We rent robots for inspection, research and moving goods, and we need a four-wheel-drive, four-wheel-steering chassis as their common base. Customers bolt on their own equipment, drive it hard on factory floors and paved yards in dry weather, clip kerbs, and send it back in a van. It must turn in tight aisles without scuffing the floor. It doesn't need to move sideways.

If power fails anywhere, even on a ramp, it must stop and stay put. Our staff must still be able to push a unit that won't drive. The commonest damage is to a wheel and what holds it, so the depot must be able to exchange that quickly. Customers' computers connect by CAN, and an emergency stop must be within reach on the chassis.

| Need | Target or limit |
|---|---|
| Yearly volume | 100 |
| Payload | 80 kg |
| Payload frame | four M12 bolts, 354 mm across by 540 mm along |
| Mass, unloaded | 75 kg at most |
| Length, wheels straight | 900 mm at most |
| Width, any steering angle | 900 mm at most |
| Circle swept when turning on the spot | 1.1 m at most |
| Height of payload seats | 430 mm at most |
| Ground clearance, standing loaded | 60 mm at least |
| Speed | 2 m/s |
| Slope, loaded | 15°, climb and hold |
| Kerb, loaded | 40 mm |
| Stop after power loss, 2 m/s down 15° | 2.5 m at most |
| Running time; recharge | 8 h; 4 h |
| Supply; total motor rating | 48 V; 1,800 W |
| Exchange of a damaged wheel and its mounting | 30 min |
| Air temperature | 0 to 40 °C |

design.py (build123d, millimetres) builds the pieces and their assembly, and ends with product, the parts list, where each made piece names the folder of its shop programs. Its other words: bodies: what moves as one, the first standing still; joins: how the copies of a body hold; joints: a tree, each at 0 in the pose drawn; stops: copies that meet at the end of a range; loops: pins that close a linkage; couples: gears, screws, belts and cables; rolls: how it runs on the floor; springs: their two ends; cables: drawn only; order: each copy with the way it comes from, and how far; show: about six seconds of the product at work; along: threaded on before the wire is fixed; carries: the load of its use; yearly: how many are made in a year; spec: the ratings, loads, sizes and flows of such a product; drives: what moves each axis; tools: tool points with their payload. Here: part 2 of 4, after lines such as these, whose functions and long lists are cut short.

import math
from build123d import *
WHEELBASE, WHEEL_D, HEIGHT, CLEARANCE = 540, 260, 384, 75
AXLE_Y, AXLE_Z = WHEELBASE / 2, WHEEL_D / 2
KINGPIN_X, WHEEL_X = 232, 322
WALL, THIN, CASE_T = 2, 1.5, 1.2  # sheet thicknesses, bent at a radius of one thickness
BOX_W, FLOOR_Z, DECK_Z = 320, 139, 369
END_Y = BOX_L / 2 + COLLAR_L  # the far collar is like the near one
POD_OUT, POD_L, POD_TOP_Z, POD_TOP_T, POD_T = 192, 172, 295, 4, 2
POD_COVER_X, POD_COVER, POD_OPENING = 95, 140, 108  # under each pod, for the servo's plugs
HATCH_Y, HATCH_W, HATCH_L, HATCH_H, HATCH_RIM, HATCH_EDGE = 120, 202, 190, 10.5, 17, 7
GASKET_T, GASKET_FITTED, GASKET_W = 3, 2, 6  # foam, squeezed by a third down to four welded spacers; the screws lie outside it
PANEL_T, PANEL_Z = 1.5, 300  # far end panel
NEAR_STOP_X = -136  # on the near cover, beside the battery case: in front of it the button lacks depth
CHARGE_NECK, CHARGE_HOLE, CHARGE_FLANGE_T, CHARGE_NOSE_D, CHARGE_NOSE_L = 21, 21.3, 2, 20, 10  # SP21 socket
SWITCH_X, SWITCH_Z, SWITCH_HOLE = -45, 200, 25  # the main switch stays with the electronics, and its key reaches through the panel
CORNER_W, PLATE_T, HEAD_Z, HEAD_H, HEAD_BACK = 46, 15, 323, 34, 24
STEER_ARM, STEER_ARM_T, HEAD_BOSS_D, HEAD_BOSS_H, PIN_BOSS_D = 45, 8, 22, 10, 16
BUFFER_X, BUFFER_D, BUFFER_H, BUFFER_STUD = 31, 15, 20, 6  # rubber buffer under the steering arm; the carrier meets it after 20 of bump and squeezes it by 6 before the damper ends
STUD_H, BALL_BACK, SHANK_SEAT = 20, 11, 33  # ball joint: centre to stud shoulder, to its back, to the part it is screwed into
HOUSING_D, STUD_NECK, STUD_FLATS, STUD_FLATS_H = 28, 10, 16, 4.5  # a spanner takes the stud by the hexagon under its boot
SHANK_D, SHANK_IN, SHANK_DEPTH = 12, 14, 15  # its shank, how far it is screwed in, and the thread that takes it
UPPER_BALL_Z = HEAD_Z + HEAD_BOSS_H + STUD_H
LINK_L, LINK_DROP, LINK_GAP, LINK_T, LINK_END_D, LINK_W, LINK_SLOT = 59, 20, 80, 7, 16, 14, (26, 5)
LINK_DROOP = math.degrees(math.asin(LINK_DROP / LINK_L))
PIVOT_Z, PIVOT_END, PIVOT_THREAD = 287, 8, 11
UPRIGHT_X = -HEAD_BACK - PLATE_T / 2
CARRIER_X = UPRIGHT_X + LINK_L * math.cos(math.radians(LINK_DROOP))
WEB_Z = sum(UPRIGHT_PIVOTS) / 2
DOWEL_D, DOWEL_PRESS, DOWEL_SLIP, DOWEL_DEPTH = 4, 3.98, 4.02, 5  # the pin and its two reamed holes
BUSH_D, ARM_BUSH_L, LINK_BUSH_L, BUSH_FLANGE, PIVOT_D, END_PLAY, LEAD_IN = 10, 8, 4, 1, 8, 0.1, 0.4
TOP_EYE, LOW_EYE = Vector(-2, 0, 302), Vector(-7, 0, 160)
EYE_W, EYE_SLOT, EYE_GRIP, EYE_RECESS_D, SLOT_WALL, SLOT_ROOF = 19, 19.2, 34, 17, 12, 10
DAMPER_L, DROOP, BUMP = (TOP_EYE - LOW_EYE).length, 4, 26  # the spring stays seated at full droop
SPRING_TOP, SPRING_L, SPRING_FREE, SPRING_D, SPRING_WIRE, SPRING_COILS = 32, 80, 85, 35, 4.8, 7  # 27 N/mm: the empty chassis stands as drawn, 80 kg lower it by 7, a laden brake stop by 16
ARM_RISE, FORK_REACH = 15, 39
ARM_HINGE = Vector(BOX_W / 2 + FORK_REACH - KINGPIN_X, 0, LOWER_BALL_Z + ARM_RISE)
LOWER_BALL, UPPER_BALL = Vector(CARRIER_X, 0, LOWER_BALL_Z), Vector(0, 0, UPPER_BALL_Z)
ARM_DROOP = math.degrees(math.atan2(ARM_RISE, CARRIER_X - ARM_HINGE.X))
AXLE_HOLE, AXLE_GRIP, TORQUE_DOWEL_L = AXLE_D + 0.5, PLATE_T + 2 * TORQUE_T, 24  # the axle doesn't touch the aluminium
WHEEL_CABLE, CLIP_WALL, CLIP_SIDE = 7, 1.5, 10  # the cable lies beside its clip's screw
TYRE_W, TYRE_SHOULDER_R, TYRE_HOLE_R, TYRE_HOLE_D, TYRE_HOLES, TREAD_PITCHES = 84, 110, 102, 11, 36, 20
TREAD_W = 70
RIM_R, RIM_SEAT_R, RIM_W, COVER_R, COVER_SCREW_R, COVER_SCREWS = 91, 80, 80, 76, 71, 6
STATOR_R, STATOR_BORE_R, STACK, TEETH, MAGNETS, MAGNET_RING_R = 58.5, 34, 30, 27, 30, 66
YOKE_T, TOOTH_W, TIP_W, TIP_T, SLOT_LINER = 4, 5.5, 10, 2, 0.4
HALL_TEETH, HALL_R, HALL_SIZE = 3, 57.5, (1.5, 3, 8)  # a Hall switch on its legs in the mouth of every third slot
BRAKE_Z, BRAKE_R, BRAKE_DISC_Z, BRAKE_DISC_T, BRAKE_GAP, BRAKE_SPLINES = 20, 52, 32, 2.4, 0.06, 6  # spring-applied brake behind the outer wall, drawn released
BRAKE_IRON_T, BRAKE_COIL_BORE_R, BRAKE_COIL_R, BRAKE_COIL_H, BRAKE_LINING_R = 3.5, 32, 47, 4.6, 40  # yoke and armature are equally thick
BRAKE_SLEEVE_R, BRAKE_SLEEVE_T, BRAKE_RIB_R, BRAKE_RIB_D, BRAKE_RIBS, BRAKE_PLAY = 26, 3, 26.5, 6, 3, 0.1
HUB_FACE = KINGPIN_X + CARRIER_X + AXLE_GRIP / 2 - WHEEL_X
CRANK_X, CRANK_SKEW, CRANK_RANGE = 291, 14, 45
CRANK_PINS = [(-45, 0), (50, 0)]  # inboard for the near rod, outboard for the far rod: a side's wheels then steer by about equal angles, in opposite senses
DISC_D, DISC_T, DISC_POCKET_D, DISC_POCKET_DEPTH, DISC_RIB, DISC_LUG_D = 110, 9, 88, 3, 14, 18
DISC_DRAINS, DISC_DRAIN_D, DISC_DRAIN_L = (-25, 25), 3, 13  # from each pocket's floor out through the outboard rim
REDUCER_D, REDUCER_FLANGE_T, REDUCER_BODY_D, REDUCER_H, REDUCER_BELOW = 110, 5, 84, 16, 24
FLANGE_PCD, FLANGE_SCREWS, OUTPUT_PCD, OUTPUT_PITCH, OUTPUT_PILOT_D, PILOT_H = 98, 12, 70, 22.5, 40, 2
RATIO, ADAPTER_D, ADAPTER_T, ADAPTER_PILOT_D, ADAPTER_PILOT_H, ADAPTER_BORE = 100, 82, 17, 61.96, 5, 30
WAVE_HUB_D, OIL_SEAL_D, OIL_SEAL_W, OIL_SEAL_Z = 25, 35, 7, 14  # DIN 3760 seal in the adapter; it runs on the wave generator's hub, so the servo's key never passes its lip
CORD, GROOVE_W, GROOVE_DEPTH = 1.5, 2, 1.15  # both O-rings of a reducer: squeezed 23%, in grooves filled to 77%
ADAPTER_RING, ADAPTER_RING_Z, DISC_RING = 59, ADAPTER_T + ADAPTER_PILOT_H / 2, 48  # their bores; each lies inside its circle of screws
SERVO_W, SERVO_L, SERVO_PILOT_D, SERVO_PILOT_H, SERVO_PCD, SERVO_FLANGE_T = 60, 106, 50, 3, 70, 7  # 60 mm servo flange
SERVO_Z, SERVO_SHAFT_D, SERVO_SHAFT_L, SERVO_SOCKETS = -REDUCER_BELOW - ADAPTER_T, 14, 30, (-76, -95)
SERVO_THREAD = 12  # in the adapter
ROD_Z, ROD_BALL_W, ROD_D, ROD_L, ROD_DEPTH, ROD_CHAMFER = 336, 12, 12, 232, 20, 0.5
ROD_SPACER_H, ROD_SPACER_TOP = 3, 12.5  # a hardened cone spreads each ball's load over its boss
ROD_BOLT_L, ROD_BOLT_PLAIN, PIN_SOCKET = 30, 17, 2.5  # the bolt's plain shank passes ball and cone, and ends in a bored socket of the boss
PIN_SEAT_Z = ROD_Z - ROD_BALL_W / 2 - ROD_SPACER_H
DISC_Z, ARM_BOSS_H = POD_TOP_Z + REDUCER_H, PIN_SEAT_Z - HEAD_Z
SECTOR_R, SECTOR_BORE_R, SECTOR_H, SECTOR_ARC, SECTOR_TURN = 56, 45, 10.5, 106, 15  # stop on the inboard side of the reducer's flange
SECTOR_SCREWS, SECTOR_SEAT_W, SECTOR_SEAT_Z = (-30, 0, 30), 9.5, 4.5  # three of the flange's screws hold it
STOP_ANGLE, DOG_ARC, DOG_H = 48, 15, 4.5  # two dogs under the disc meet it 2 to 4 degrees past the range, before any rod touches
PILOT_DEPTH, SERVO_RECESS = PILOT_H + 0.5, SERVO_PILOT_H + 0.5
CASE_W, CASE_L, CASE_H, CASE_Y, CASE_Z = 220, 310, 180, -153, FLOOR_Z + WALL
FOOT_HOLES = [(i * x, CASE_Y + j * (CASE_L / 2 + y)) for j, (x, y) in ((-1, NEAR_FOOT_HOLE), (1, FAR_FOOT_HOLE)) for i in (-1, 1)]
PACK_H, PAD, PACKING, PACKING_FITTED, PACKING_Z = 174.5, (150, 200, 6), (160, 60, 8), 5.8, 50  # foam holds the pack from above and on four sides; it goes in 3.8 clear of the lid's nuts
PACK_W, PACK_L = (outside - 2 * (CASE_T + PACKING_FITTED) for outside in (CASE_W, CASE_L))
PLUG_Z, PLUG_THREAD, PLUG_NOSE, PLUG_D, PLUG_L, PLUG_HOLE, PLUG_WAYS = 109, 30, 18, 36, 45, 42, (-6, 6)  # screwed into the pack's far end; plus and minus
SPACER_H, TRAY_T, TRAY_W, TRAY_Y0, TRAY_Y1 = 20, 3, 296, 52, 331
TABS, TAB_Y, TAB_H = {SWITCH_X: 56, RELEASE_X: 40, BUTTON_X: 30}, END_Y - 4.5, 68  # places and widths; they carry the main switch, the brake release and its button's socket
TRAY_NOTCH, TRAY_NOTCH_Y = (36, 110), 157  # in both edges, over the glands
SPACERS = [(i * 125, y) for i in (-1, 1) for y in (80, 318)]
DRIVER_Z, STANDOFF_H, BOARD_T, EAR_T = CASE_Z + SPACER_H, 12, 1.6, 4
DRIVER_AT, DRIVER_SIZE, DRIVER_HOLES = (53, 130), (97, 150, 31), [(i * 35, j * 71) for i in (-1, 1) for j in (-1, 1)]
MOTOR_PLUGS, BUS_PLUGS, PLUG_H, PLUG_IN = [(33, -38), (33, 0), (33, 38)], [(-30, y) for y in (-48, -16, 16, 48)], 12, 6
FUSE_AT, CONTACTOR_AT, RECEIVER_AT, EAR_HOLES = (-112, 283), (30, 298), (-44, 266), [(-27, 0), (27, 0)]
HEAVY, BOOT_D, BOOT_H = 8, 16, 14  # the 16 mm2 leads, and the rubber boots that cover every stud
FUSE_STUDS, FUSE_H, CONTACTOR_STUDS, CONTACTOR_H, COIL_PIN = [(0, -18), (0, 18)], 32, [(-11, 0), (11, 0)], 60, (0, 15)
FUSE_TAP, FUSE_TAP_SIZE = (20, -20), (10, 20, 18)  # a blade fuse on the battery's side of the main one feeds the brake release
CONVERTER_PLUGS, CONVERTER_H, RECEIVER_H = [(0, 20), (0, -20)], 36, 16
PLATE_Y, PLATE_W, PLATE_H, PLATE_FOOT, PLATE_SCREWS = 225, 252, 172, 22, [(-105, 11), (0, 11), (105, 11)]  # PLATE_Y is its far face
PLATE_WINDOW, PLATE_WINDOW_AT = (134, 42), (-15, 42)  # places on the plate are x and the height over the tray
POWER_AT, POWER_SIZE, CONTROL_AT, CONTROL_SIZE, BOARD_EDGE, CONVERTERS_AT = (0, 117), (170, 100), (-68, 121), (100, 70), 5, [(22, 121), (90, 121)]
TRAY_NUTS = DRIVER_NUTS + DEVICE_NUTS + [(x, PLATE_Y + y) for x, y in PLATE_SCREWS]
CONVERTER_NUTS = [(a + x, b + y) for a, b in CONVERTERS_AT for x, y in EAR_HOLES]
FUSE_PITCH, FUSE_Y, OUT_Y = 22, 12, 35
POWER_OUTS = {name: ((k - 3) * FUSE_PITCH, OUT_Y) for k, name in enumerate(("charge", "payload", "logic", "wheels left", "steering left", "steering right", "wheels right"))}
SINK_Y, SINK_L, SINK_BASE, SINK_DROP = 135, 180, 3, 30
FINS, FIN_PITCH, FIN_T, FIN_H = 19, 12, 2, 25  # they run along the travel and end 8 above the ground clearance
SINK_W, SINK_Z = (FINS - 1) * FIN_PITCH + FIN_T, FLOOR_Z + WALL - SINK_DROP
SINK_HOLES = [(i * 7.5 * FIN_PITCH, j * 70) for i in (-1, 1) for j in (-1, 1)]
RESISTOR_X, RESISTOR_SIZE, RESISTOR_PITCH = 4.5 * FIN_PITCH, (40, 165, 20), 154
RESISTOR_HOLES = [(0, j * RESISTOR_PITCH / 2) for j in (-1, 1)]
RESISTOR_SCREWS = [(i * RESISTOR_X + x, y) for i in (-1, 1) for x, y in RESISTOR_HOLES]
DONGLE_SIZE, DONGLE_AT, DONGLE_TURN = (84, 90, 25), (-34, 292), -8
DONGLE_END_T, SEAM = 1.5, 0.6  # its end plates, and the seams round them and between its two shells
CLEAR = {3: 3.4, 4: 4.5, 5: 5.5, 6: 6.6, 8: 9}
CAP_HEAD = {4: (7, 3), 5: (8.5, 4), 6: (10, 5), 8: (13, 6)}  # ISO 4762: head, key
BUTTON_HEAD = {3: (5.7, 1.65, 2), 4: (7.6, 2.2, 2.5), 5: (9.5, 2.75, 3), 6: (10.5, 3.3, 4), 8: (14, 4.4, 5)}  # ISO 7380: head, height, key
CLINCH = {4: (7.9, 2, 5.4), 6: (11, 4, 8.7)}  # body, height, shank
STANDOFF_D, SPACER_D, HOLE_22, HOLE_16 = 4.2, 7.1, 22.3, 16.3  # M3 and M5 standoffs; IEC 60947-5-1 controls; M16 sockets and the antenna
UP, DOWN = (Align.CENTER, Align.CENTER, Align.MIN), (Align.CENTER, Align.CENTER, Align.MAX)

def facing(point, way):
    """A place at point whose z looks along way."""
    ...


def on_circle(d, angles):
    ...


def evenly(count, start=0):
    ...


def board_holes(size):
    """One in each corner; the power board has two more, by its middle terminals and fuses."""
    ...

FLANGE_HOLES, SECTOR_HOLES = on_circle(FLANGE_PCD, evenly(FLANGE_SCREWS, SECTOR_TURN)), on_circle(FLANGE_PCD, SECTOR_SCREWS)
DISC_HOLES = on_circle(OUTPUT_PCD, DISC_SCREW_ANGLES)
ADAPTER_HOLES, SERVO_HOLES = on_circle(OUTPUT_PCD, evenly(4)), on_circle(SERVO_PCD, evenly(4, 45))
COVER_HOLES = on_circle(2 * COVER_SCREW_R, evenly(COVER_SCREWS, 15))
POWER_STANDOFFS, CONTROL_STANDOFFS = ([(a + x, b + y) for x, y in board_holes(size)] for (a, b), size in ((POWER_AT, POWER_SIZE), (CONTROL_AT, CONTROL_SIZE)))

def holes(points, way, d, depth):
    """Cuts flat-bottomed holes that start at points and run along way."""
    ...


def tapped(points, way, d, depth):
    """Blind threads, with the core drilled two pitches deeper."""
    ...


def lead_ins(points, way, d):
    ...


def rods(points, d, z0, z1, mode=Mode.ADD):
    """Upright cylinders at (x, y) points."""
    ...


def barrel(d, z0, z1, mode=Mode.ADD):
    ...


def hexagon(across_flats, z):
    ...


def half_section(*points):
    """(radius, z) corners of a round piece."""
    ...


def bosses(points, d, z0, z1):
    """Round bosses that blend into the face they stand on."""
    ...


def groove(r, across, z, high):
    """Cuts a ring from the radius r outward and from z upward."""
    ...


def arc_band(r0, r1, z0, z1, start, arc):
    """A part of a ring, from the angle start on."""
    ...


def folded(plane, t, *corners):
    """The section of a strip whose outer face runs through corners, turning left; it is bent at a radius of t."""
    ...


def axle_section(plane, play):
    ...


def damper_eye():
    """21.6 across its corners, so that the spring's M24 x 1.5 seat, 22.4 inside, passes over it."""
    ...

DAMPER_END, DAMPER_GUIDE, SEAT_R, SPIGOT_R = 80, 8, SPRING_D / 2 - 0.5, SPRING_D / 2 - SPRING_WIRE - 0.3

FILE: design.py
def make_damper_body():
    """Hangs from its eye at the origin, with the upper spring seat and a spigot that centres the spring."""
    with BuildPart() as p:
        revolve(half_section((0, -6), (6, -6), (6, -15), (11, -17), (11, -24), (SEAT_R, -27), (SEAT_R, -SPRING_TOP), (SPIGOT_R, -SPRING_TOP), (SPIGOT_R, -SPRING_TOP - 6), (11, -SPRING_TOP - 8),
                             (11, -DAMPER_END), (5.03, -DAMPER_END), (5.03, DAMPER_GUIDE - DAMPER_END), (8, DAMPER_GUIDE - DAMPER_END), (8, -22), (0, -22)), Axis.Z)
        damper_eye()
    return p.part


SEAT_TOP, SEAT_H = DAMPER_L - SPRING_TOP - SPRING_L, 6


def make_damper_rod():
    """Stands on its eye at the origin: threaded boss, buffer, rod and piston."""
    piston, buffer = DAMPER_L - DAMPER_END + DAMPER_GUIDE + DROOP, DAMPER_L - DAMPER_END - BUMP
    with BuildPart() as p:
        revolve(half_section((0, 6), (6, 6), (6, 16), (12, 19), (12, SEAT_TOP + 3), (9, SEAT_TOP + 3), (9, buffer), (5, buffer), (5, piston), (7.97, piston), (7.97, piston + 8), (0, piston + 8)), Axis.Z)
        damper_eye()
    return p.part


def make_spring_seat():
    with BuildPart() as p:
        revolve(half_section((12, 0), (12, -SEAT_H), (SEAT_R - 2, -SEAT_H), (SEAT_R, -4), (SEAT_R, 0)), Axis.Z)
    return p.part


def make_buffer():
    """Hangs from its M4 stud."""
    with BuildPart() as p:
        barrel(BUFFER_D, -BUFFER_H, 0)
        fillet(p.edges().sort_by(Axis.Z)[0], 4)
        barrel(4, 0, BUFFER_STUD)
    return p.part


def make_ball_housing():
    """Angle ball joint: the ball at the origin, the shank toward -x. Its mouth lets the stud lean 30 degrees."""
    r = HOUSING_D / 2
    with BuildPart() as p:
        with BuildSketch(Plane.XZ):
            with BuildLine():
                Polyline((r, 0), (r, 2 - BALL_BACK), (r - 2, -BALL_BACK), (0, -BALL_BACK), (0, 0), on_circle(HOUSING_D, [25])[0])
                RadiusArc(on_circle(HOUSING_D, [25])[0], (r, 0), r)
            make_face()
        revolve(axis=Axis.Z)
        with Locations(Rot(0, -90, 0) * Pos(0, 0, r - 3)):
            Cone(5.5, 7, 27 - r, align=UP)
            Cylinder(SHANK_D / 2, SHANK_SEAT + SHANK_IN - r + 3, align=UP)
        Sphere(9.04, mode=Mode.SUBTRACT)
        revolve(half_section((0, 0), on_circle(40, [25])[0], (0, 15)), Axis.Z, mode=Mode.SUBTRACT)
    return p.part


BOOT_TOP = STUD_H - STUD_FLATS_H


def make_ball_stud():
    with BuildPart() as p:
        Sphere(9)
        revolve(half_section((0, 0), (STUD_NECK / 2, 0), (STUD_NECK / 2, 10), (7, 12), (7, STUD_H), (5, STUD_H), (5, STUD_H + 13), (4, STUD_H + 14), (0, STUD_H + 14)), Axis.Z)
        extrude(hexagon(STUD_FLATS, BOOT_TOP), STUD_FLATS_H)
    return p.part


def make_ball_boot():
    """Its neck is stretched over the stud, and leaves the hexagon free."""
    neck = 6.55
    with BuildPart() as p:
        with BuildSketch(Plane.XZ):
            with BuildLine():
                Polyline((13.5, 9), (11.3, 9), (neck, 12), (neck, BOOT_TOP), (12, BOOT_TOP))
                ThreePointArc((12, BOOT_TOP), (15.5, 12.5), (13.5, 9))
            make_face()
        revolve(axis=Axis.Z)
    return p.part


def make_bush(length):
    """Flanged, 8 x 10; one goes into each side of an eye, and their flanges are its thrust washers"""
    with BuildPart() as p:
        barrel(14, 0, BUSH_FLANGE)
        barrel(BUSH_D + 0.03, 0, length)
        barrel(PIVOT_D + 0.04, 0, length, Mode.SUBTRACT)
    return p.part


def make_cable_clip():
    """Its loop lies beside the screw, toward +x."""
    d, side = WHEEL_CABLE, CLIP_SIDE
    r = d / 2 + CLIP_WALL
    with BuildPart() as p:
        with BuildSketch(Plane.XZ):
            with Locations((side, r)):
                Circle(r)
            with Locations((-5, 0)):
                Rectangle(side + 5, 2, align=Align.MIN)
            with Locations((side, r)):
                Circle(d / 2, mode=Mode.SUBTRACT)
        extrude(amount=4.5, both=True)
        barrel(CLEAR[4], 0, 2, Mode.SUBTRACT)
    return p.part


WHEEL_PLUG_D, WHEEL_PLUG_L, WHEEL_PLUG_THREAD, WHEEL_PLUG_NOSE, WHEEL_SOCKET_H, WHEEL_SOCKET_DEPTH = 23, 45, 18, 10, 4, 22


def make_wheel_plug():
    """The wheel cable passes plates, carrier and axle nut with its crimped contacts bare; they then click into this housing, and a release tool frees them
    for a wheel change. Its locking sleeve and keyed insert are drawn as one"""
    with BuildPart() as p:
        barrel(WHEEL_PLUG_D, 0, WHEEL_PLUG_L)
        chamfer(p.edges().sort_by(Axis.Z)[-1], 5)
        barrel(WHEEL_PLUG_THREAD, -WHEEL_PLUG_NOSE, 0)
    return p.part


def make_wheel_socket():
    """Its flange lies on the pod's wall, which is z = 0."""
    with BuildPart() as p:
        extrude(hexagon(27, 0), WHEEL_SOCKET_H)
        barrel(22, -12, 0)
        barrel(18, -WHEEL_SOCKET_DEPTH, 0)
        barrel(WHEEL_PLUG_THREAD, WHEEL_SOCKET_H - WHEEL_PLUG_NOSE - 2, WHEEL_SOCKET_H, Mode.SUBTRACT)
    return p.part


# ---------------------------------------------------------------- hub motor, a bought unit

COVER_FACE, BIG_BEARING_Z, SMALL_BEARING_Z, SEAL_Z, HUB_WALL = -22, -38, 27, -45, 38
SPLINES = on_circle(122, evenly(BRAKE_SPLINES))


def make_tyre():
    """Solid honeycomb tyre with long and short curved grooves to each side of the crown."""
    rise, half = WHEEL_D / 2 - TYRE_SHOULDER_R, TREAD_W / 2
    crown = (half ** 2 + rise ** 2) / (2 * rise)

    def on_crown(turn, across):
        r = WHEEL_D / 2 - crown + crown * math.cos(math.radians(across))
        return Vector(r, 0, crown * math.sin(math.radians(across))).rotate(Axis.Z, turn)

    grooves = []
    for stations in (((0, 10), (12, 26), (20, 60)), ((3, 32), (8, 42), (11, 60))):
        for side, lag in ((1, 0), (-1, 9)):
            path = Edge.make_three_point_arc(*[on_crown(lag + side * turn, side * across) for turn, across in stations])
            start = Plane(path @ 0, x_dir=path.normal(), z_dir=path % 0)
            grooves.append(Solid.sweep(Face.make_rect(4.4, 3.2, start), path))
    with BuildPart() as p:
        with BuildSketch(Plane.XZ):
            with BuildLine():
                side = [(RIM_SEAT_R, RIM_W / 2 - 5), (RIM_R, RIM_W / 2 - 3), (RIM_R + 1, TYRE_W / 2 - 2), (RIM_R + 3, TYRE_W / 2), (TYRE_SHOULDER_R, half)]
                Polyline(*[(r, -z) for r, z in reversed(side)], *side)
                ThreePointArc((TYRE_SHOULDER_R, half), (WHEEL_D / 2, 0), (TYRE_SHOULDER_R, -half))
            make_face()
        revolve(axis=Axis.Z)
        rods(on_circle(2 * TYRE_HOLE_R, evenly(TYRE_HOLES)), TYRE_HOLE_D, -TYRE_W, TYRE_W, Mode.SUBTRACT)
        with PolarLocations(0, TREAD_PITCHES):
            add(grooves, mode=Mode.SUBTRACT)
    return p.part


def make_hub_rim():
    w = RIM_W / 2
    with BuildPart() as p:
        revolve(half_section((RIM_R, -w), (RIM_R - 4, -w), (RIM_SEAT_R - 2, 3 - w), (COVER_R + 1, COVER_FACE), (MAGNET_RING_R, COVER_FACE), (MAGNET_RING_R, STACK / 2), (62, STACK / 2), (62, HUB_WALL), (22, HUB_WALL), (22, SMALL_BEARING_Z),
                             (17.5, SMALL_BEARING_Z), (17.5, HUB_WALL), (15, HUB_WALL), (15, HUB_WALL + 1), (0, HUB_WALL + 1), (0, TYRE_W / 2), (62, TYRE_W / 2), (MAGNET_RING_R, HUB_WALL),
                             (MAGNET_RING_R, 22), (COVER_R + 1, 22), (RIM_SEAT_R - 2, w - 3), (RIM_R - 4, w), (RIM_R, w), (RIM_R, w - 3), (RIM_SEAT_R, w - 5), (RIM_SEAT_R, 5 - w), (RIM_R, 3 - w)), Axis.Z)
        rods(COVER_HOLES, 4, COVER_FACE, COVER_FACE + 10, Mode.SUBTRACT)
        rods(SPLINES, 6, STACK / 2, HUB_WALL, Mode.SUBTRACT)
    return p.part


def make_hub_cover():
    with BuildPart() as p:
        revolve(half_section((COVER_R, COVER_FACE), (COVER_R, -26), (64, -26), (60, -32), (30, -40), (24, -46), (16, -46), (16, BIG_BEARING_Z), (21, BIG_BEARING_Z), (21, -26), (27, -26), (27, -35),
                             (57, -27), (62, COVER_FACE), (62, -19), (MAGNET_RING_R, -19), (MAGNET_RING_R, COVER_FACE)), Axis.Z)
        rods(COVER_HOLES, CLEAR[4], -26, COVER_FACE, Mode.SUBTRACT)
    return p.part


def make_hub_magnets():
    """N42H magnets, bonded in a ring of soft steel."""
    with BuildPart() as p:
        with BuildSketch():
            Circle(MAGNET_RING_R)
            Circle(MAGNET_RING_R - 4, mode=Mode.SUBTRACT)
            with PolarLocations(STATOR_R + 2.3, MAGNETS):
                Rectangle(3.4, 11.5)
        extrude(amount=STACK / 2, both=True)
    return p.part


AXLE_END = HUB_FACE - AXLE_GRIP - 21


def brake_key(mode):
    """DIN 6885, 6 x 6."""
    with Locations((9.5, 0, BRAKE_Z - 10)):
        Box(6, 6, 14, align=UP, mode=mode)


def make_hub_axle():
    """Hollow axle, M16 x 1.5 with two flats, and the spoked stator carrier."""
    with BuildPart() as p:
        revolve(half_section((0, HUB_FACE), (10, HUB_FACE), (10, -26), (12, -26), (12, -2), (STATOR_BORE_R - 3, -2), (STATOR_BORE_R - 3, -12), (STATOR_BORE_R, -12), (STATOR_BORE_R, 12), (STATOR_BORE_R - 3, 12),
                             (STATOR_BORE_R - 3, 2), (10, 2), (10, SMALL_BEARING_Z), (7.5, SMALL_BEARING_Z), (7.5, HUB_WALL), (0, HUB_WALL)), Axis.Z)
        brake_key(Mode.ADD)
        extrude(axle_section(Plane.XY.offset(HUB_FACE), 0.06), AXLE_END - HUB_FACE)
        rods(on_circle(43, evenly(6)), 14, -2, 2, Mode.SUBTRACT)
        barrel(8, AXLE_END, -6, Mode.SUBTRACT)
        with Locations((0, 8, -15)):
            Box(8, 16, 18, mode=Mode.SUBTRACT)  # the leads come out here
    return p.part


SLOT_R, TOOTH_PITCH = STATOR_BORE_R + YOKE_T, 360 / TEETH


def make_hub_stator():
    """Insulated laminations of M400-50A; the teeth's tips are curved, for an even air gap."""
    with BuildPart() as p:
        with BuildSketch():
            Circle(SLOT_R)
            with PolarLocations((STATOR_BORE_R + STATOR_R) / 2, TEETH):
                Rectangle(STATOR_R - STATOR_BORE_R, TOOTH_W)
            with PolarLocations(STATOR_R, TEETH):
                Rectangle(2 * TIP_T, TIP_W)
            Circle(STATOR_R, mode=Mode.INTERSECT)
            Circle(STATOR_BORE_R, mode=Mode.SUBTRACT)
        extrude(amount=STACK / 2, both=True)
    return p.part


COIL_END = STACK / 2 + 4


def make_hub_winding():
    """29 turns of 4 x 0.5 class H wire on each tooth, tapered to fill the slots; nine coils in series a phase, in star."""
    inner, outer = SLOT_R + SLOT_LINER, STATOR_R - TIP_T - SLOT_LINER
    flank = [(r, r * math.tan(math.radians(TOOTH_PITCH / 2)) - SLOT_LINER / 2) for r in (outer, inner)]
    with BuildPart() as p:
        with BuildSketch():
            with PolarLocations(0, TEETH):
                Polygon(*flank, *[(r, -y) for r, y in reversed(flank)], align=None)
        extrude(amount=COIL_END, both=True)
        with PolarLocations((inner + outer) / 2, TEETH):
            Box(outer - inner, TOOTH_W, STACK, mode=Mode.SUBTRACT)
        revolve(half_section((38, -COIL_END), (42, -COIL_END), (42, 3 - COIL_END), (38, 3 - COIL_END)), Axis.Z)
    return p.part


def make_hub_sensor_board():
    """Three Hall switches that face the magnets, 120 electrical degrees apart, and the encoder's head facing the ring on the cover."""
    halls = [(k * HALL_TEETH + 0.5) * TOOTH_PITCH for k in range(3)]
    with BuildPart() as p:
        revolve(half_section((42, -COIL_END - 1.6), (STATOR_R, -COIL_END - 1.6), (STATOR_R, -COIL_END), (42, -COIL_END)), Axis.Z, halls[-1] + TOOTH_PITCH / 2)
        with Locations(Rot(0, 0, 40) * Pos(32, 0, -COIL_END)):
            Box(22, 14, 1.6, align=DOWN)
        with Locations(Rot(0, 0, 40) * Pos(24.5, 0, -COIL_END)):
            Box(4, 4, 3.5, align=DOWN)
        with Locations(*[Rot(0, 0, a) * Pos(HALL_R, 0, -COIL_END) for a in halls]):
            Box(*HALL_SIZE, align=UP)
    return p.part


BRAKE_COIL_Z, BRAKE_SEAT_Z, BRAKE_POLE_Z = BRAKE_Z + BRAKE_IRON_T, BRAKE_Z + 4, BRAKE_DISC_Z - BRAKE_GAP - BRAKE_IRON_T
BRAKE_RIB_PLACES = on_circle(2 * BRAKE_RIB_R, evenly(BRAKE_RIBS, 60))


def make_brake_magnet():
    """Soft steel, keyed to the axle. Twelve springs in its outer pole press the armature on the disc with 620 N: 20 N m. They and their pockets are left undrawn"""
    with BuildPart() as p:
        revolve(half_section((10, BRAKE_Z - 10), (15, BRAKE_Z - 10), (15, BRAKE_Z), (BRAKE_R, BRAKE_Z), (BRAKE_R, BRAKE_POLE_Z), (BRAKE_COIL_R, BRAKE_POLE_Z), (BRAKE_COIL_R, BRAKE_COIL_Z), (BRAKE_COIL_BORE_R, BRAKE_COIL_Z),
                             (BRAKE_COIL_BORE_R, BRAKE_POLE_Z), (BRAKE_SLEEVE_R, BRAKE_POLE_Z), (BRAKE_SLEEVE_R, BRAKE_SEAT_Z), (10, BRAKE_SEAT_Z)), Axis.Z)
        rods(BRAKE_RIB_PLACES, BRAKE_RIB_D, BRAKE_SEAT_Z, BRAKE_POLE_Z, Mode.SUBTRACT)
        brake_key(Mode.SUBTRACT)
    return p.part


def make_brake_plate():
    """Back plate and sleeve of austenitic steel, which takes no flux from the armature. Its ribs key it to the magnet; an M3 screw in each is left undrawn"""
    back, bore = BRAKE_DISC_Z + BRAKE_DISC_T + BRAKE_GAP, BRAKE_SLEEVE_R - BRAKE_SLEEVE_T
    with BuildPart() as p:
        revolve(half_section((bore, BRAKE_SEAT_Z), (BRAKE_SLEEVE_R, BRAKE_SEAT_Z), (BRAKE_SLEEVE_R, back), (BRAKE_R, back), (BRAKE_R, HUB_WALL - 1), (bore, HUB_WALL - 1)), Axis.Z)
        rods(BRAKE_RIB_PLACES, BRAKE_RIB_D, BRAKE_SEAT_Z, back)
    return p.part


def make_brake_armature():
    """Soft steel; it slides on the plate's sleeve, whose ribs take its torque."""
    with BuildPart() as p:
        barrel(2 * BRAKE_R, 0, BRAKE_IRON_T)
        barrel(2 * BRAKE_SLEEVE_R + BRAKE_PLAY, 0, BRAKE_IRON_T, Mode.SUBTRACT)
        rods(BRAKE_RIB_PLACES, BRAKE_RIB_D + BRAKE_PLAY, 0, BRAKE_IRON_T, Mode.SUBTRACT)
    return p.part


def make_brake_disc():
    """Lined on both faces; it turns with the rim, and floats in its splines."""
    with BuildPart() as p:
        barrel(123, 0, BRAKE_DISC_T)
        rods(SPLINES, 6, 0, BRAKE_DISC_T)
        barrel(2 * BRAKE_LINING_R, 0, BRAKE_DISC_T, Mode.SUBTRACT)
    return p.part


def make_ring(bore, outside, width):
    with BuildPart() as p:
        barrel(outside, 0, width)
        barrel(bore, 0, width, Mode.SUBTRACT)
    return p.part


# ---------------------------------------------------------------- steering

CRANK_BOSS_TOP = PIN_SEAT_Z - DISC_Z
DISC_DRAIN_WAYS = [Vector(*way) for way in on_circle(2, DISC_DRAINS)]
DISC_DRAIN_MOUTHS = [way * DISC_D / 2 + (0, 0, DISC_T - DISC_POCKET_DEPTH) for way in DISC_DRAIN_WAYS]
DOG_ANGLE = 180 - SECTOR_ARC / 2 - STOP_ANGLE  # of a dog's working face, from the outboard pin


def make_crank_disc():
    with BuildPart() as p:
        with BuildSketch() as outline:
            Circle(DISC_D / 2)
            with Locations(CRANK_PINS[1]):
                Circle(DISC_LUG_D / 2)
            fillet(outline.vertices().filter_by(lambda v: abs(v.Y) > 1), 7)
        bosses(CRANK_PINS, PIN_BOSS_D, DISC_T, CRANK_BOSS_TOP)
        extrude(outline.sketch, CRANK_BOSS_TOP, mode=Mode.INTERSECT)
        extrude(outline.sketch, DISC_T)
        for start in (DOG_ANGLE - DOG_ARC, -DOG_ANGLE):
            arc_band(SECTOR_BORE_R, DISC_D / 2 - 0.5, -DOG_H, 0, start, DOG_ARC)
        with BuildSketch(Plane.XY.offset(DISC_T)) as pockets:
            Circle(DISC_POCKET_D / 2)
            Rectangle(DISC_D, DISC_RIB, mode=Mode.SUBTRACT)
            fillet(pockets.vertices(), 6)
        extrude(pockets.sketch, DISC_POCKET_DEPTH, both=True, mode=Mode.SUBTRACT)
        for mouth, way in zip(DISC_DRAIN_MOUTHS, DISC_DRAIN_WAYS):
            holes([mouth], -way, DISC_DRAIN_D, DISC_DRAIN_L)
            with Locations(facing(mouth - way * DISC_DRAIN_L, -way)):
                Cone(DISC_DRAIN_D / 2, 0, 0.3 * DISC_DRAIN_D, align=UP, mode=Mode.SUBTRACT)
        rods(DISC_HOLES, CLEAR[4], 0, DISC_T, Mode.SUBTRACT)
        rods(CRANK_PINS, 8, 0, CRANK_BOSS_TOP, Mode.SUBTRACT)
        lead_ins([(x, y, CRANK_BOSS_TOP) for x, y in CRANK_PINS], (0, 0, -1), 8)
        barrel(OUTPUT_PILOT_D, 0, PILOT_DEPTH, Mode.SUBTRACT)  # on the reducer's pilot
        lead_ins([(0, 0, 0)], (0, 0, 1), OUTPUT_PILOT_D)
        groove((DISC_RING + CORD - GROOVE_W) / 2, GROOVE_W, 0, GROOVE_DEPTH)  # its O-ring closes the reducer's bore
    return p.part


def make_stop_sector():
    """Stands on the reducer's flange, round its axis; the screws' heads lie in notches open to the inside."""
    with BuildPart() as p:
        arc_band(SECTOR_BORE_R, SECTOR_R, 0, SECTOR_H, -SECTOR_ARC / 2, SECTOR_ARC)
        with BuildSketch(Plane.XY.offset(SECTOR_SEAT_Z)):
            for angle in SECTOR_SCREWS:
                with Locations(Rot(0, 0, angle) * Pos(FLANGE_PCD / 2 - 5, 0)):
                    SlotCenterToCenter(10, SECTOR_SEAT_W)
        extrude(amount=SECTOR_H, mode=Mode.SUBTRACT)
        rods(SECTOR_HOLES, CLEAR[5], 0, SECTOR_SEAT_Z, Mode.SUBTRACT)
    return p.part

def make_motor_adapter():
    """Centres the servo on the reducer, and is the sealed floor of its grease space"""
    with BuildPart() as p:
        pilot, recess, seat, top = ADAPTER_PILOT_D / 2, SERVO_PILOT_D / 2, OIL_SEAL_D / 2, ADAPTER_T + ADAPTER_PILOT_H
        revolve(half_section((recess + LEAD_IN, 0), (ADAPTER_D / 2, 0), (ADAPTER_D / 2, ADAPTER_T), (pilot, ADAPTER_T), (pilot, top - LEAD_IN), (pilot - LEAD_IN, top),
                             (seat + LEAD_IN, top), (seat, top - 2 * LEAD_IN), (seat, OIL_SEAL_Z), (ADAPTER_BORE / 2, OIL_SEAL_Z),
                             (ADAPTER_BORE / 2, SERVO_RECESS), (recess, SERVO_RECESS), (recess, LEAD_IN)), Axis.Z)
        groove(pilot - GROOVE_DEPTH, GROOVE_DEPTH, ADAPTER_RING_Z - GROOVE_W / 2, GROOVE_W)
        rods(ADAPTER_HOLES, CLEAR[4], 0, ADAPTER_T, Mode.SUBTRACT)
        tapped([(x, y, 0) for x, y in SERVO_HOLES], (0, 0, 1), 4, SERVO_THREAD)
    return p.part


def make_oil_seal():
    """Rubber-covered; its lip faces up, toward the grease"""
    lip, rim = WAVE_HUB_D / 2, OIL_SEAL_D / 2 + 0.1
    with BuildPart() as p:
        revolve(half_section((lip + 0.6, 0), (rim, 0), (rim, OIL_SEAL_W), (rim - 1.6, OIL_SEAL_W), (rim - 1.6, 2), (lip + 2, 2), (lip + 2, 6), (lip + 0.6, 6), (lip - 0.2, 5), (lip + 0.6, 3)), Axis.Z)
    return p.part


def make_o_ring(bore):
    with BuildPart() as p:
        Torus((bore + CORD) / 2, CORD / 2)
    return p.part


def make_tie_rod():
    """A turnbuckle that sets the toe: right-hand thread at -z, left-hand at +z"""
    with BuildPart() as p:
        Cylinder(ROD_D / 2, ROD_L)
        chamfer(p.edges().filter_by(GeomType.CIRCLE), ROD_CHAMFER)
        for k in (-1, 1):
            tapped([(0, 0, k * ROD_L / 2)], (0, 0, -k), 8, ROD_DEPTH)
    return p.part


def make_rod_end():
    """Male M8 rod end: the ball at the origin, the shank toward +x."""
    with BuildPart() as p:
        Cylinder(11, 9)
        fillet(p.edges().filter_by(GeomType.CIRCLE), 2)
        with Locations(Rot(0, 90, 0)):
            Cylinder(4, 42, align=UP)
        Sphere(7.98, mode=Mode.SUBTRACT)
    return p.part


def make_rod_ball():
    with BuildPart() as p:
        Sphere(7.94)
        Cylinder(8, ROD_BALL_W, mode=Mode.INTERSECT)
        Cylinder(4.01, ROD_BALL_W, mode=Mode.SUBTRACT)
    return p.part


def make_rod_spacer():
    with BuildPart() as p:
        revolve(half_section((4.02, 0), (PIN_BOSS_D / 2, 0), (PIN_BOSS_D / 2, 1), (ROD_SPACER_TOP / 2, ROD_SPACER_H), (4.02, ROD_SPACER_H)), Axis.Z)
    return p.part


def make_rod_bolt():
    """Set at 20 N m: 15 kN keep ball, cone and boss shut under a rod's 1.7 kN, at 180 MPa on the aluminium."""
    with BuildPart() as p:
        button_head(*BUTTON_HEAD[8])
        shank(8, ROD_BOLT_L)
        groove(3.99, 1, -ROD_BOLT_PLAIN, ROD_BOLT_PLAIN)
    return p.part


# The reducer and the servo are bought units
RACE = [(36, 1.5), (39.5, -2), (43, 1.5), (39.5, 5)]
WAVE_Z, WAVE_HUB_Z = -18, SERVO_Z + OIL_SEAL_Z - 3


def make_reducer_case():
    """Mounting flange, lower half of the roller race and the circular spline."""
    with BuildPart() as p:
        revolve(half_section((REDUCER_D / 2, 0), (REDUCER_D / 2, REDUCER_FLANGE_T), (44, REDUCER_FLANGE_T), (44, RACE[2][1]), RACE[2], (39.8, -1.7), (39.8, -2.5), (33, -2.5), (33, WAVE_Z + 9), (31, WAVE_Z + 9),
                             (31, 1 - REDUCER_BELOW), (31.4, -REDUCER_BELOW), (REDUCER_BODY_D / 2, -REDUCER_BELOW), (REDUCER_BODY_D / 2, 0)), Axis.Z)
        rods(FLANGE_HOLES, CLEAR[5], 0, REDUCER_FLANGE_T, Mode.SUBTRACT)
        rods(ADAPTER_HOLES, 4, -REDUCER_BELOW, 10 - REDUCER_BELOW, Mode.SUBTRACT)
    return p.part


def make_reducer_ring():
    """Upper half of the roller race, with the output seal."""
    with BuildPart() as p:
        revolve(half_section(RACE[2], (44, RACE[2][1]), (44, REDUCER_H - 1), (39.55, REDUCER_H - 1), (39.55, 4.95)), Axis.Z)
    return p.part


def make_reducer_rollers():
    with BuildPart() as p:
        revolve(half_section((RACE[0][0] + 0.05, RACE[0][1]), (RACE[1][0], RACE[1][1] + 0.05), RACE[2], (RACE[3][0], RACE[3][1] - 0.05)), Axis.Z)
    return p.part


def make_reducer_output():
    """Output flange and inner race, with the flexspline's cup under it."""
    with BuildPart() as p:
        pilot = (OUTPUT_PILOT_D - 0.03) / 2
        revolve(half_section((12, REDUCER_H + PILOT_H), (pilot, REDUCER_H + PILOT_H), (pilot, REDUCER_H), (39.5, REDUCER_H), RACE[3], RACE[0], (39.2, -1.7), (30.95, -1.7), (30.95, WAVE_Z),
                             (30.1, WAVE_Z), (30.1, 0), (12, 0)), Axis.Z)
        rods(DISC_HOLES, 4, REDUCER_H - 9, REDUCER_H, Mode.SUBTRACT)
    return p.part


def make_wave_generator():
    """Its hub is ground for the oil seal and closed at the top, where the shaft's screw is set with sealant."""
    shaft_end = SERVO_Z + SERVO_SHAFT_L
    with BuildPart() as p:
        barrel(WAVE_HUB_D, WAVE_HUB_Z, shaft_end + 2)
        chamfer(p.edges().sort_by(Axis.Z)[0], 1)
        barrel(60.1, WAVE_Z, WAVE_Z + 8)
        barrel(SERVO_SHAFT_D + 0.02, WAVE_HUB_Z, shaft_end, Mode.SUBTRACT)
        barrel(CLEAR[5], shaft_end, 0, Mode.SUBTRACT)
        with Locations((7, 0, shaft_end)):
            Box(4.6, 5.03, shaft_end - WAVE_HUB_Z, align=DOWN, mode=Mode.SUBTRACT)  # DIN 6885 keyway
    return p.part


def make_servo_case():
    """The flange is z = 0; the drive and encoder lie in the rear cap, behind the two sockets on -x."""
    with BuildPart() as p:
        Box(SERVO_W, SERVO_W, SERVO_L, align=DOWN)
        Cylinder(40, SERVO_L, align=DOWN, mode=Mode.INTERSECT)
        rods(on_circle(SERVO_PCD + 4, evenly(4, 45)), 14, -SERVO_L, -SERVO_FLANGE_T, Mode.SUBTRACT)
        rods(SERVO_HOLES, CLEAR[4], -SERVO_FLANGE_T, 0, Mode.SUBTRACT)
        barrel(SERVO_PILOT_D - 0.03, 0, SERVO_PILOT_H)
        with Locations(*[facing((-SERVO_W / 2, 0, z), (-1, 0, 0)) for z in SERVO_SOCKETS]):
            Cylinder(7, 9, align=UP)
        revolve(half_section((0, SERVO_PILOT_H), (7.6, SERVO_PILOT_H), (7.6, 0), (17.5, 0), (17.5, -11), (27, -11), (27, -60), (13, -60), (13, -68), (6, -68), (6, -71), (27, -71), (27, 3 - SERVO_L), (0, 3 - SERVO_L)), Axis.Z, mode=Mode.SUBTRACT)
    return p.part


def make_servo_rotor():
    with BuildPart() as p:
        revolve(half_section((0, SERVO_SHAFT_L), (7, SERVO_SHAFT_L), (7, SERVO_PILOT_H), (7.47, SERVO_PILOT_H), (7.47, -11), (9, -11), (9, -18), (14.5, -18), (14.5, -53), (7, -53), (7, -60), (4.97, -60), (4.97, -75), (0, -75)), Axis.Z)
        with Locations((6.5, 0, SERVO_SHAFT_L - 1)):
            Box(5, 5, 16, align=DOWN)  # DIN 6885 key
        barrel(5, SERVO_SHAFT_L - 12, SERVO_SHAFT_L, Mode.SUBTRACT)
    return p.part


def make_servo_drive():
    """Encoder board facing the shaft's end, whose pulse wire counts the turns without power, and the power board behind it."""
    with BuildPart() as p:
        barrel(54, -79.6, -78)
        barrel(54, -95.6, -94)
        with Locations((0, 0, -78)):
            Box(6, 6, 1.5, align=UP)
        rods(on_circle(36, evenly(4, 45)), 8, -94, -79.6)
    return p.part


# ---------------------------------------------------------------- electrics

def make_driver_plate():
    """The tray: z = 0 is its top, x and y are the chassis's."""
    with BuildPart() as p:
        with BuildSketch():
            with Locations((0, TRAY_Y0)):
                RectangleRounded(TRAY_W, TRAY_Y1 - TRAY_Y0, 6, align=(Align.CENTER, Align.MIN))
            with Locations(*[(i * TRAY_W / 2, TRAY_NOTCH_Y) for i in (-1, 1)]):
                RectangleRounded(2 * TRAY_NOTCH[0], TRAY_NOTCH[1], 10, mode=Mode.SUBTRACT)
        extrude(amount=-TRAY_T)
        for x, width in TABS.items():
            extrude(folded(Plane.YZ.offset(x), TRAY_T, (TRAY_Y1 - 5, -TRAY_T), (TAB_Y, -TRAY_T), (TAB_Y, TAB_H - TRAY_T)), width / 2, both=True)
        for x, d in zip(TABS, (HOLE_22, HOLE_22, HOLE_16)):
            holes([(x, TAB_Y, SWITCH_Z - DRIVER_Z)], (0, -1, 0), d, TRAY_T)
        rods(SPACERS, SPACER_D, -TRAY_T, 0, Mode.SUBTRACT)
        rods(TRAY_NUTS, CLINCH[4][2], -TRAY_T, 0, Mode.SUBTRACT)
    return p.part


def make_board_plate():
    """Stands on its foot; y = 0 is its far face. The heavy leads pass through its window."""
    with BuildPart() as p:
        extrude(folded(Plane.YZ, TRAY_T, (-TRAY_T, PLATE_H), (-TRAY_T, 0), (PLATE_FOOT - TRAY_T, 0)), PLATE_W / 2, both=True)
        with BuildSketch(Plane.XZ):
            with Locations(PLATE_WINDOW_AT):
                RectangleRounded(*PLATE_WINDOW, 10)
            with Locations(*CONVERTER_NUTS):
                Circle(CLINCH[4][2] / 2)
            with Locations(*POWER_STANDOFFS, *CONTROL_STANDOFFS):
                Circle(STANDOFF_D / 2)
        extrude(amount=TRAY_T, mode=Mode.SUBTRACT)
        rods(PLATE_SCREWS, CLEAR[4], 0, TRAY_T, Mode.SUBTRACT)
    return p.part


def bare_board(size):
    with BuildSketch() as s:
        Rectangle(*size)
        with Locations(*board_holes(size)):
            Circle(1.6, mode=Mode.SUBTRACT)
    return s.sketch


def make_power_board():
    with BuildPart() as p:
        extrude(bare_board(POWER_SIZE), BOARD_T)
        rods([(x, FUSE_Y) for x, _ in POWER_OUTS.values()], 2.4, 0, BOARD_T, Mode.SUBTRACT)  # the fuse holders' pegs
    return p.part


def make_controller_board():
    with BuildPart() as p:
        extrude(bare_board(CONTROL_SIZE), BOARD_T)
    return p.part


MOTOR_PLUG, BUS_PLUG = (12, 30), (9, 16)


def make_wheel_driver():
    w, l, h = DRIVER_SIZE
    with BuildPart() as p:
        Box(w, l, EAR_T, align=UP)
        Box(w, l - 18, h, align=UP)
        rods(DRIVER_HOLES, CLEAR[4], 0, EAR_T, Mode.SUBTRACT)
        for spots, size in ((MOTOR_PLUGS, MOTOR_PLUG), (BUS_PLUGS, BUS_PLUG)):
            with Locations(*[(x, y, h) for x, y in spots]):
                Box(*size, PLUG_IN, align=DOWN, mode=Mode.SUBTRACT)
        with Locations(*[(x, 0, h) for x in range(-16, 17, 8)]):
            Box(4, l, 6, align=DOWN, mode=Mode.SUBTRACT)  # cooling ribs
    return p.part


def make_plug(size):
    with BuildPart() as p:
        Box(*size, PLUG_IN, align=DOWN)
        Box(size[0] + 2, size[1] + 2, PLUG_H, align=UP)
    return p.part


def ears():
    Box(66, 16, EAR_T, align=UP)
    rods(EAR_HOLES, CLEAR[4], 0, EAR_T, Mode.SUBTRACT)


def make_brake_resistor():
    w, l, h = RESISTOR_SIZE
    with BuildPart() as p:
        Box(w, l, EAR_T, align=UP)
        Box(w, l - 22, h, align=UP)
        chamfer(p.edges().filter_by(Axis.Y).group_by(Axis.Z)[-1], 4)
        rods(RESISTOR_HOLES, CLEAR[4], 0, EAR_T, Mode.SUBTRACT)
    return p.part


def make_resistor_sink():
    """A length of finned profile; z = 0 is its flat top. Its 0.25 m2 give off 2.5 W/K at walking pace."""
    with BuildPart() as p:
        with BuildSketch(Plane.XZ):
            Rectangle(SINK_W, SINK_BASE, align=(Align.CENTER, Align.MAX))
            with GridLocations(FIN_PITCH, 0, FINS, 1):
                Rectangle(FIN_T, SINK_BASE + FIN_H, align=(Align.CENTER, Align.MAX))
        extrude(amount=SINK_L / 2, both=True)
        rods(SINK_HOLES, CLEAR[5], -SINK_BASE, 0, Mode.SUBTRACT)
        rods(RESISTOR_SCREWS, CLEAR[4], -SINK_BASE, 0, Mode.SUBTRACT)
    return p.part


def make_gland():
    with BuildPart() as p:
        revolve(half_section((0, -8), (6, -8), (6, 5.5), (8.35, 5.5), (8.35, 16), (6, 22), (0, 22)), Axis.Z)
        extrude(hexagon(15, 0), 3.5)
        barrel(6.6, -8, 22, Mode.SUBTRACT)
    return p.part


def make_fuse_block():
    with BuildPart() as p:
        ears()
        Box(30, 60, FUSE_H - BOOT_H, align=UP)
        Box(18, 30, FUSE_H - 6, align=UP)
        rods(FUSE_STUDS, BOOT_D, 0, FUSE_H)
        with Locations(FUSE_TAP):
            Box(*FUSE_TAP_SIZE, align=UP)
    return p.part


def make_contactor():
    with BuildPart() as p:
        ears()
        barrel(42, 0, CONTACTOR_H - BOOT_H)
        rods(CONTACTOR_STUDS, BOOT_D, 0, CONTACTOR_H)
        rods([COIL_PIN], 8, 0, CONTACTOR_H - 6)
    return p.part


def make_converter():
    with BuildPart() as p:
        ears()
        Box(42, 64, CONVERTER_H - 6, align=UP)
        with Locations(*CONVERTER_PLUGS):
            Box(14, 9, CONVERTER_H, align=UP)
    return p.part


def make_receiver():
    with BuildPart() as p:
        ears()
        Box(40, 30, RECEIVER_H, align=UP)
    return p.part


CONTROL_DEPTH, SOCKET_DEPTH, SWITCH_DEPTH, SWITCH_STUDS = 40, 16, 46, [(-11, 0), (11, 0)]


def make_stop_button():
    """Mushroom head on the panel's outer face, which is z = 0."""
    with BuildPart() as p:
        revolve(half_section((0, 30), (14, 29), (20, 24), (20, 18), (10, 16), (10, 6), (15, 6), (15, 0), (11, 0), (11, -18), (10, -18), (10, -CONTROL_DEPTH), (0, -CONTROL_DEPTH)), Axis.Z)
    return p.part


def make_main_switch():
    """Fitted from behind the tray's tab, whose outer face is z = 0."""
    with BuildPart() as p:
        barrel(42, BOOT_H - SWITCH_DEPTH, -TRAY_T)
        rods(SWITCH_STUDS, BOOT_D, -SWITCH_DEPTH, -TRAY_T)
        barrel(22, -TRAY_T, 12)
        barrel(12, 12, 18)
        with Locations((0, 0, 18)):
            Box(20, 5, 16, align=UP)
    return p.part


def make_release_switch():
    """Two-position selector; its bezel lies on the tray's tab, whose outer face is z = 0."""
    with BuildPart() as p:
        revolve(half_section((0, 12), (12, 12), (14.5, 9), (14.5, 0), (11, 0), (11, -18), (10, -18), (10, -CONTROL_DEPTH), (0, -CONTROL_DEPTH)), Axis.Z)
        with Locations((0, 0, 12)):
            Box(6, 22, 14, align=UP)
    return p.part


def make_antenna():
    with BuildPart() as p:
        barrel(30, 0, 14)
        fillet(p.edges().sort_by(Axis.Z)[-1], 8)
        barrel(16, -10, 0)
        barrel(6, -SOCKET_DEPTH, 0)
    return p.part


def make_panel_socket():
    with BuildPart() as p:
        barrel(19, 0, 2)
        barrel(16, -10, 7)
        barrel(12, -SOCKET_DEPTH, 0)
        barrel(13, 1, 7, Mode.SUBTRACT)
    return p.part


def make_charge_socket():
    """Its flange lies on the panel's outer face, which is z = 0; the plug's ring or the cap screws onto its nose."""
    nose = CHARGE_FLANGE_T + CHARGE_NOSE_L
    with BuildPart() as p:
        barrel(27, 0, CHARGE_FLANGE_T)
        barrel(CHARGE_NOSE_D, 0, nose)
        barrel(CHARGE_NECK, -10, 0)
        barrel(17, -SOCKET_DEPTH, 0)
        rods(on_circle(9, evenly(4, 45)), 3, CHARGE_FLANGE_T, nose, Mode.SUBTRACT)
    return p.part


def make_charge_cap():
    with BuildPart() as p:
        barrel(25, 0, CHARGE_NOSE_L + 3)
        chamfer(p.edges().sort_by(Axis.Z)[-1], 1)
        barrel(CHARGE_NOSE_D, 0, CHARGE_NOSE_L + 1, Mode.SUBTRACT)
    return p.part


def make_dongle():
    l, w, h = DONGLE_SIZE
    with BuildPart() as p:
        Box(l, w, h, align=UP)
        chamfer(p.edges().filter_by(Axis.X), 2)
        with Locations(*[(0, j * w / 2, h / 2) for j in (-1, 1)]):
            Box(l - 2 * DONGLE_END_T, 2 * SEAM, SEAM, mode=Mode.SUBTRACT)
        with BuildSketch(*[Plane.YZ.offset(i * (l / 2 - DONGLE_END_T)) for i in (-1, 1)]):
            with Locations((0, h / 2)):
                Rectangle(w, h)
                RectangleRounded(w - 2 * SEAM, h - 2 * SEAM, 3.5, mode=Mode.SUBTRACT)
        extrude(amount=SEAM / 2, both=True, mode=Mode.SUBTRACT)
        with Locations((l / 2, 0, h / 2)):
            Box(16, 12, 11, mode=Mode.SUBTRACT)  # USB type B
    return p.part


def make_dongle_terminal():
    with BuildPart() as p:
        with Locations((-DONGLE_SIZE[0] / 2, 0, 5)):
            Box(9, 52, 14, align=(Align.MAX, Align.CENTER, Align.MIN))
        rods([(-DONGLE_SIZE[0] / 2 - 4.5, y) for y in range(-20, 21, 8)], 3.5, 16, 19, Mode.SUBTRACT)
    return p.part


# ---------------------------------------------------------------- standard parts

def shank(d, length):
    revolve(half_section((0, 0), (d / 2, 0), (d / 2, 0.5 - length), (d / 2 - 0.5, -length), (0, -length)), Axis.Z)


def button_head(head, height, key):
    with BuildSketch(Plane.XZ) as s:
        with BuildLine():
            Polyline((0.62 * key, height), (0, height), (0, 0), (head / 2, 0), (head / 2, 0.15 * height))
            RadiusArc((0.62 * key, height), (head / 2, 0.15 * height), 0.55 * head)
        make_face()
    revolve(s.sketch, Axis.Z)
    extrude(hexagon(key, height), -0.6 * height, mode=Mode.SUBTRACT)


def make_cap_screw(d, length):
    head, key = CAP_HEAD[d]
    with BuildPart() as p:
        revolve(half_section((0, 0), (head / 2, 0), (head / 2, 0.9 * d), (head / 2 - 0.1 * d, d), (0, d)), Axis.Z)
        extrude(hexagon(key, d), -0.55 * d, mode=Mode.SUBTRACT)
        shank(d, length)
    return p.part


def make_button_screw(d, length):
    with BuildPart() as p:
        button_head(*BUTTON_HEAD[d])
        shank(d, length)
    return p.part


def make_shoulder_screw(shoulder):
    """ISO 7379, 8 with M6."""
    with BuildPart() as p:
        revolve(half_section((0, 0), (6.5, 0), (6.5, 4), (5, 5.5), (0, 5.5)), Axis.Z)
        extrude(hexagon(4, 5.5), -3.3, mode=Mode.SUBTRACT)
        barrel(PIVOT_D - 0.02, -shoulder, 0)
        shank(6, shoulder + PIVOT_THREAD)
    return p.part


def make_sleeve_pin():
    with BuildPart() as p:
        button_head(12, 3.3, 4)
        barrel(PIVOT_D - 0.03, -EYE_GRIP, 0)
        barrel(6, -EYE_GRIP, 15 - EYE_GRIP, Mode.SUBTRACT)
    return p.part


def make_nut(d, across_flats, height, collar=0):
    with BuildPart() as p:
        extrude(hexagon(across_flats, 0), height)
        r, edge = across_flats / 2, 0.06 * across_flats
        revolve(half_section((0, 0), (r, 0), (1.16 * r, edge), (1.16 * r, height - edge), (r, height), (0, height)), Axis.Z, mode=Mode.INTERSECT)
        if collar:
            barrel(0.9 * across_flats, height, height + collar)
        barrel(d, 0, height + collar, Mode.SUBTRACT)
    return p.part


def make_clinch_nut(d):
    body, height, neck = CLINCH[d]
    with BuildPart() as p:
        revolve(half_section((d / 2, -0.9), (neck / 2, -0.9), (neck / 2, 0), (body / 2, 0), (body / 2, height), (d / 2, height)), Axis.Z)
    return p.part


def make_blind_nut():
    """Self-clinching M4 with a closed end."""
    body, height, neck = CLINCH[4]
    with BuildPart() as p:
        revolve(half_section((2, -0.9), (neck / 2 + 0.02, -0.9), (neck / 2 + 0.02, 0), (body / 2, 0), (body / 2, height), (2.6, height), (2.6, 10.3), (0, 10.3), (0, 7), (2, 7)), Axis.Z)
    return p.part


def make_dowel(length):
    with BuildPart() as p:
        barrel(DOWEL_D, 0, length)
        chamfer(p.edges().filter_by(GeomType.CIRCLE), 0.4)
    return p.part


# ---------------------------------------------------------------- places

X, Y, Z = Vector(1, 0, 0), Vector(0, 1, 0), Vector(0, 0, 1)
SIDES = {"left": -1, "right": 1}
CORNERS = {"near left": (-1, -1), "near right": (1, -1), "far left": (-1, 1), "far right": (1, 1)}
FLIP = Rot(180, 0, 0)


def outward(side):
    return Rot(0, 0, 90 - 90 * side)


def corner_place(side, end):
    return Pos(side * KINGPIN_X, end * AXLE_Y, 0) * outward(side)


def at_corners(*places):
    return [corner_place(*c) * place for c in CORNERS.values() for place in places]


def at_sides(*places):
    return [outward(side) * place for side in SIDES.values() for place in places]


def at_ends(*places):
    return [outward(end) * place for end in (-1, 1) for place in places]


def spots(base, points, z=0, turn=Location()):
    return [base * Pos(x, y, z) * turn for x, y in points]


def crank_place(side):
    return outward(side) * Pos(CRANK_X, 0, DISC_Z) * Rot(0, 0, -side * CRANK_SKEW)


def rod_pins(side, end):
    """The near rod starts at the crank's inboard pin, the far rod at its outboard pin."""
    return (crank_place(side) * Pos(*CRANK_PINS[end > 0], ROD_Z - DISC_Z)).position, Vector(side * (KINGPIN_X + STEER_ARM), end * AXLE_Y, ROD_Z)


RODS = [rod_pins(*c) for c in CORNERS.values()]
ROD_PLACES = [facing((a + b) / 2, b - a) for a, b in RODS]
CRANK_ENDS, ARM_ENDS = [Location(Plane(a, x_dir=b - a, z_dir=Z)) for a, b in RODS], [Location(Plane(b, x_dir=a - b, z_dir=Z)) for a, b in RODS]
HEAD_PLACE, UPRIGHT_PLACE, CARRIER_PLACE = Pos(0, 0, HEAD_Z), Pos(UPRIGHT_X, 0, HEAD_Z), Pos(CARRIER_X, 0, AXLE_Z)
CLEVIS_PLACE = Pos(CARRIER_X - PLATE_T / 2, 0, LOW_EYE.Z)
HUB = Location(Plane((WHEEL_X - KINGPIN_X, 0, AXLE_Z), x_dir=Y, z_dir=X))
LINK_FRAMES = [Pos(UPRIGHT_X, 0, z) * Rot(0, LINK_DROOP, 0) for z in (PIVOT_Z, PIVOT_Z - LINK_GAP)]
LINK_PLACES = [frame * Rot(-90 * j, 0, 0) * Pos(0, 0, CORNER_W / 2 + END_PLAY + BUSH_FLANGE) for frame in LINK_FRAMES for j in (-1, 1)]
DAMPER_AXIS = (TOP_EYE - LOW_EYE).normalized()
DAMPER_TOP, DAMPER_LOW = (Location(Plane(eye, x_dir=Y.cross(DAMPER_AXIS), z_dir=DAMPER_AXIS)) for eye in (TOP_EYE, LOW_EYE))
ARM_PLACE = Pos(ARM_HINGE) * Rot(0, ARM_DROOP, 0)
FORK_PLACE = Pos(ARM_HINGE - X * FORK_REACH)
BRACKET_PLACE = Pos(BOX_W / 2 - KINGPIN_X, 0, UPPER_BALL_Z)
STUD_PLACES = [Pos(UPPER_BALL) * FLIP, Pos(LOWER_BALL)]
ACTUATOR = Pos(CRANK_X, 0, POD_TOP_Z)
SERVO = ACTUATOR * Pos(0, 0, SERVO_Z)
CRANKS = [crank_place(side) for side in SIDES.values()]
SECTORS = [outward(side) * ACTUATOR * Pos(0, 0, REDUCER_FLANGE_T) * Rot(0, 0, 180 - side * SECTOR_TURN) for side in SIDES.values()]
CASE = Pos(0, CASE_Y, CASE_Z)
BATTERY_PLUG = CASE * Location(Plane((0, PACK_L / 2, PLUG_Z), x_dir=X, z_dir=Y))
PACKING_PLACES = [CASE * Location(Plane(way * (outside / 2 - CASE_T) + Z * PACKING_Z, x_dir=way.cross(Z), z_dir=-way)) for way, outside in ((-Y, CASE_L), (Y, CASE_L), (-X, CASE_W), (X, CASE_W))]
BATTERY_WASHERS = spots(Pos(0, 0, CASE_Z + WALL), FOOT_HOLES)
HATCH = Pos(0, HATCH_Y, DECK_Z + GASKET_FITTED)
DRIVER_PLATE, BOARD_PLATE = Pos(0, 0, DRIVER_Z), Pos(0, PLATE_Y, DRIVER_Z)
DRIVERS = [DRIVER_PLATE * Pos(side * DRIVER_AT[0], DRIVER_AT[1], 0) * outward(side) for side in SIDES.values()]
MAIN_SWITCH, RELEASE_SWITCH, BUTTON_SOCKET = (Location(Plane((x, TAB_Y, SWITCH_Z), x_dir=X, z_dir=Y)) for x in TABS)
NEAR_STOP = facing((NEAR_STOP_X, -END_Y - PANEL_T, PANEL_Z), -Y)
SINK = Pos(0, SINK_Y, SINK_Z)
PIN_SEATS = [Pos(pins[which].X, pins[which].Y, PIN_SEAT_Z) for which in (0, 1) for pins in RODS]
POD_FLOORS = at_sides(Pos(BOX_W / 2 + POD_COVER_X, 0, FLOOR_Z))
DONGLE = Pos(*DONGLE_AT, HEIGHT) * Rot(0, 0, DONGLE_TURN)


def clip_place(side, end):
    """On the upright's inner face, its loop toward the middle of the chassis."""
    return Location(Plane((side * (KINGPIN_X + UPRIGHT_X - PLATE_T / 2), end * AXLE_Y, HEAD_Z + WEB_Z), x_dir=-end * Y, z_dir=-side * X))


def on_panel(xs, out=PANEL_T):
    return [Location(Plane((x, END_Y + out, PANEL_Z), x_dir=X, z_dir=Y if out else -Y)) for x in xs]
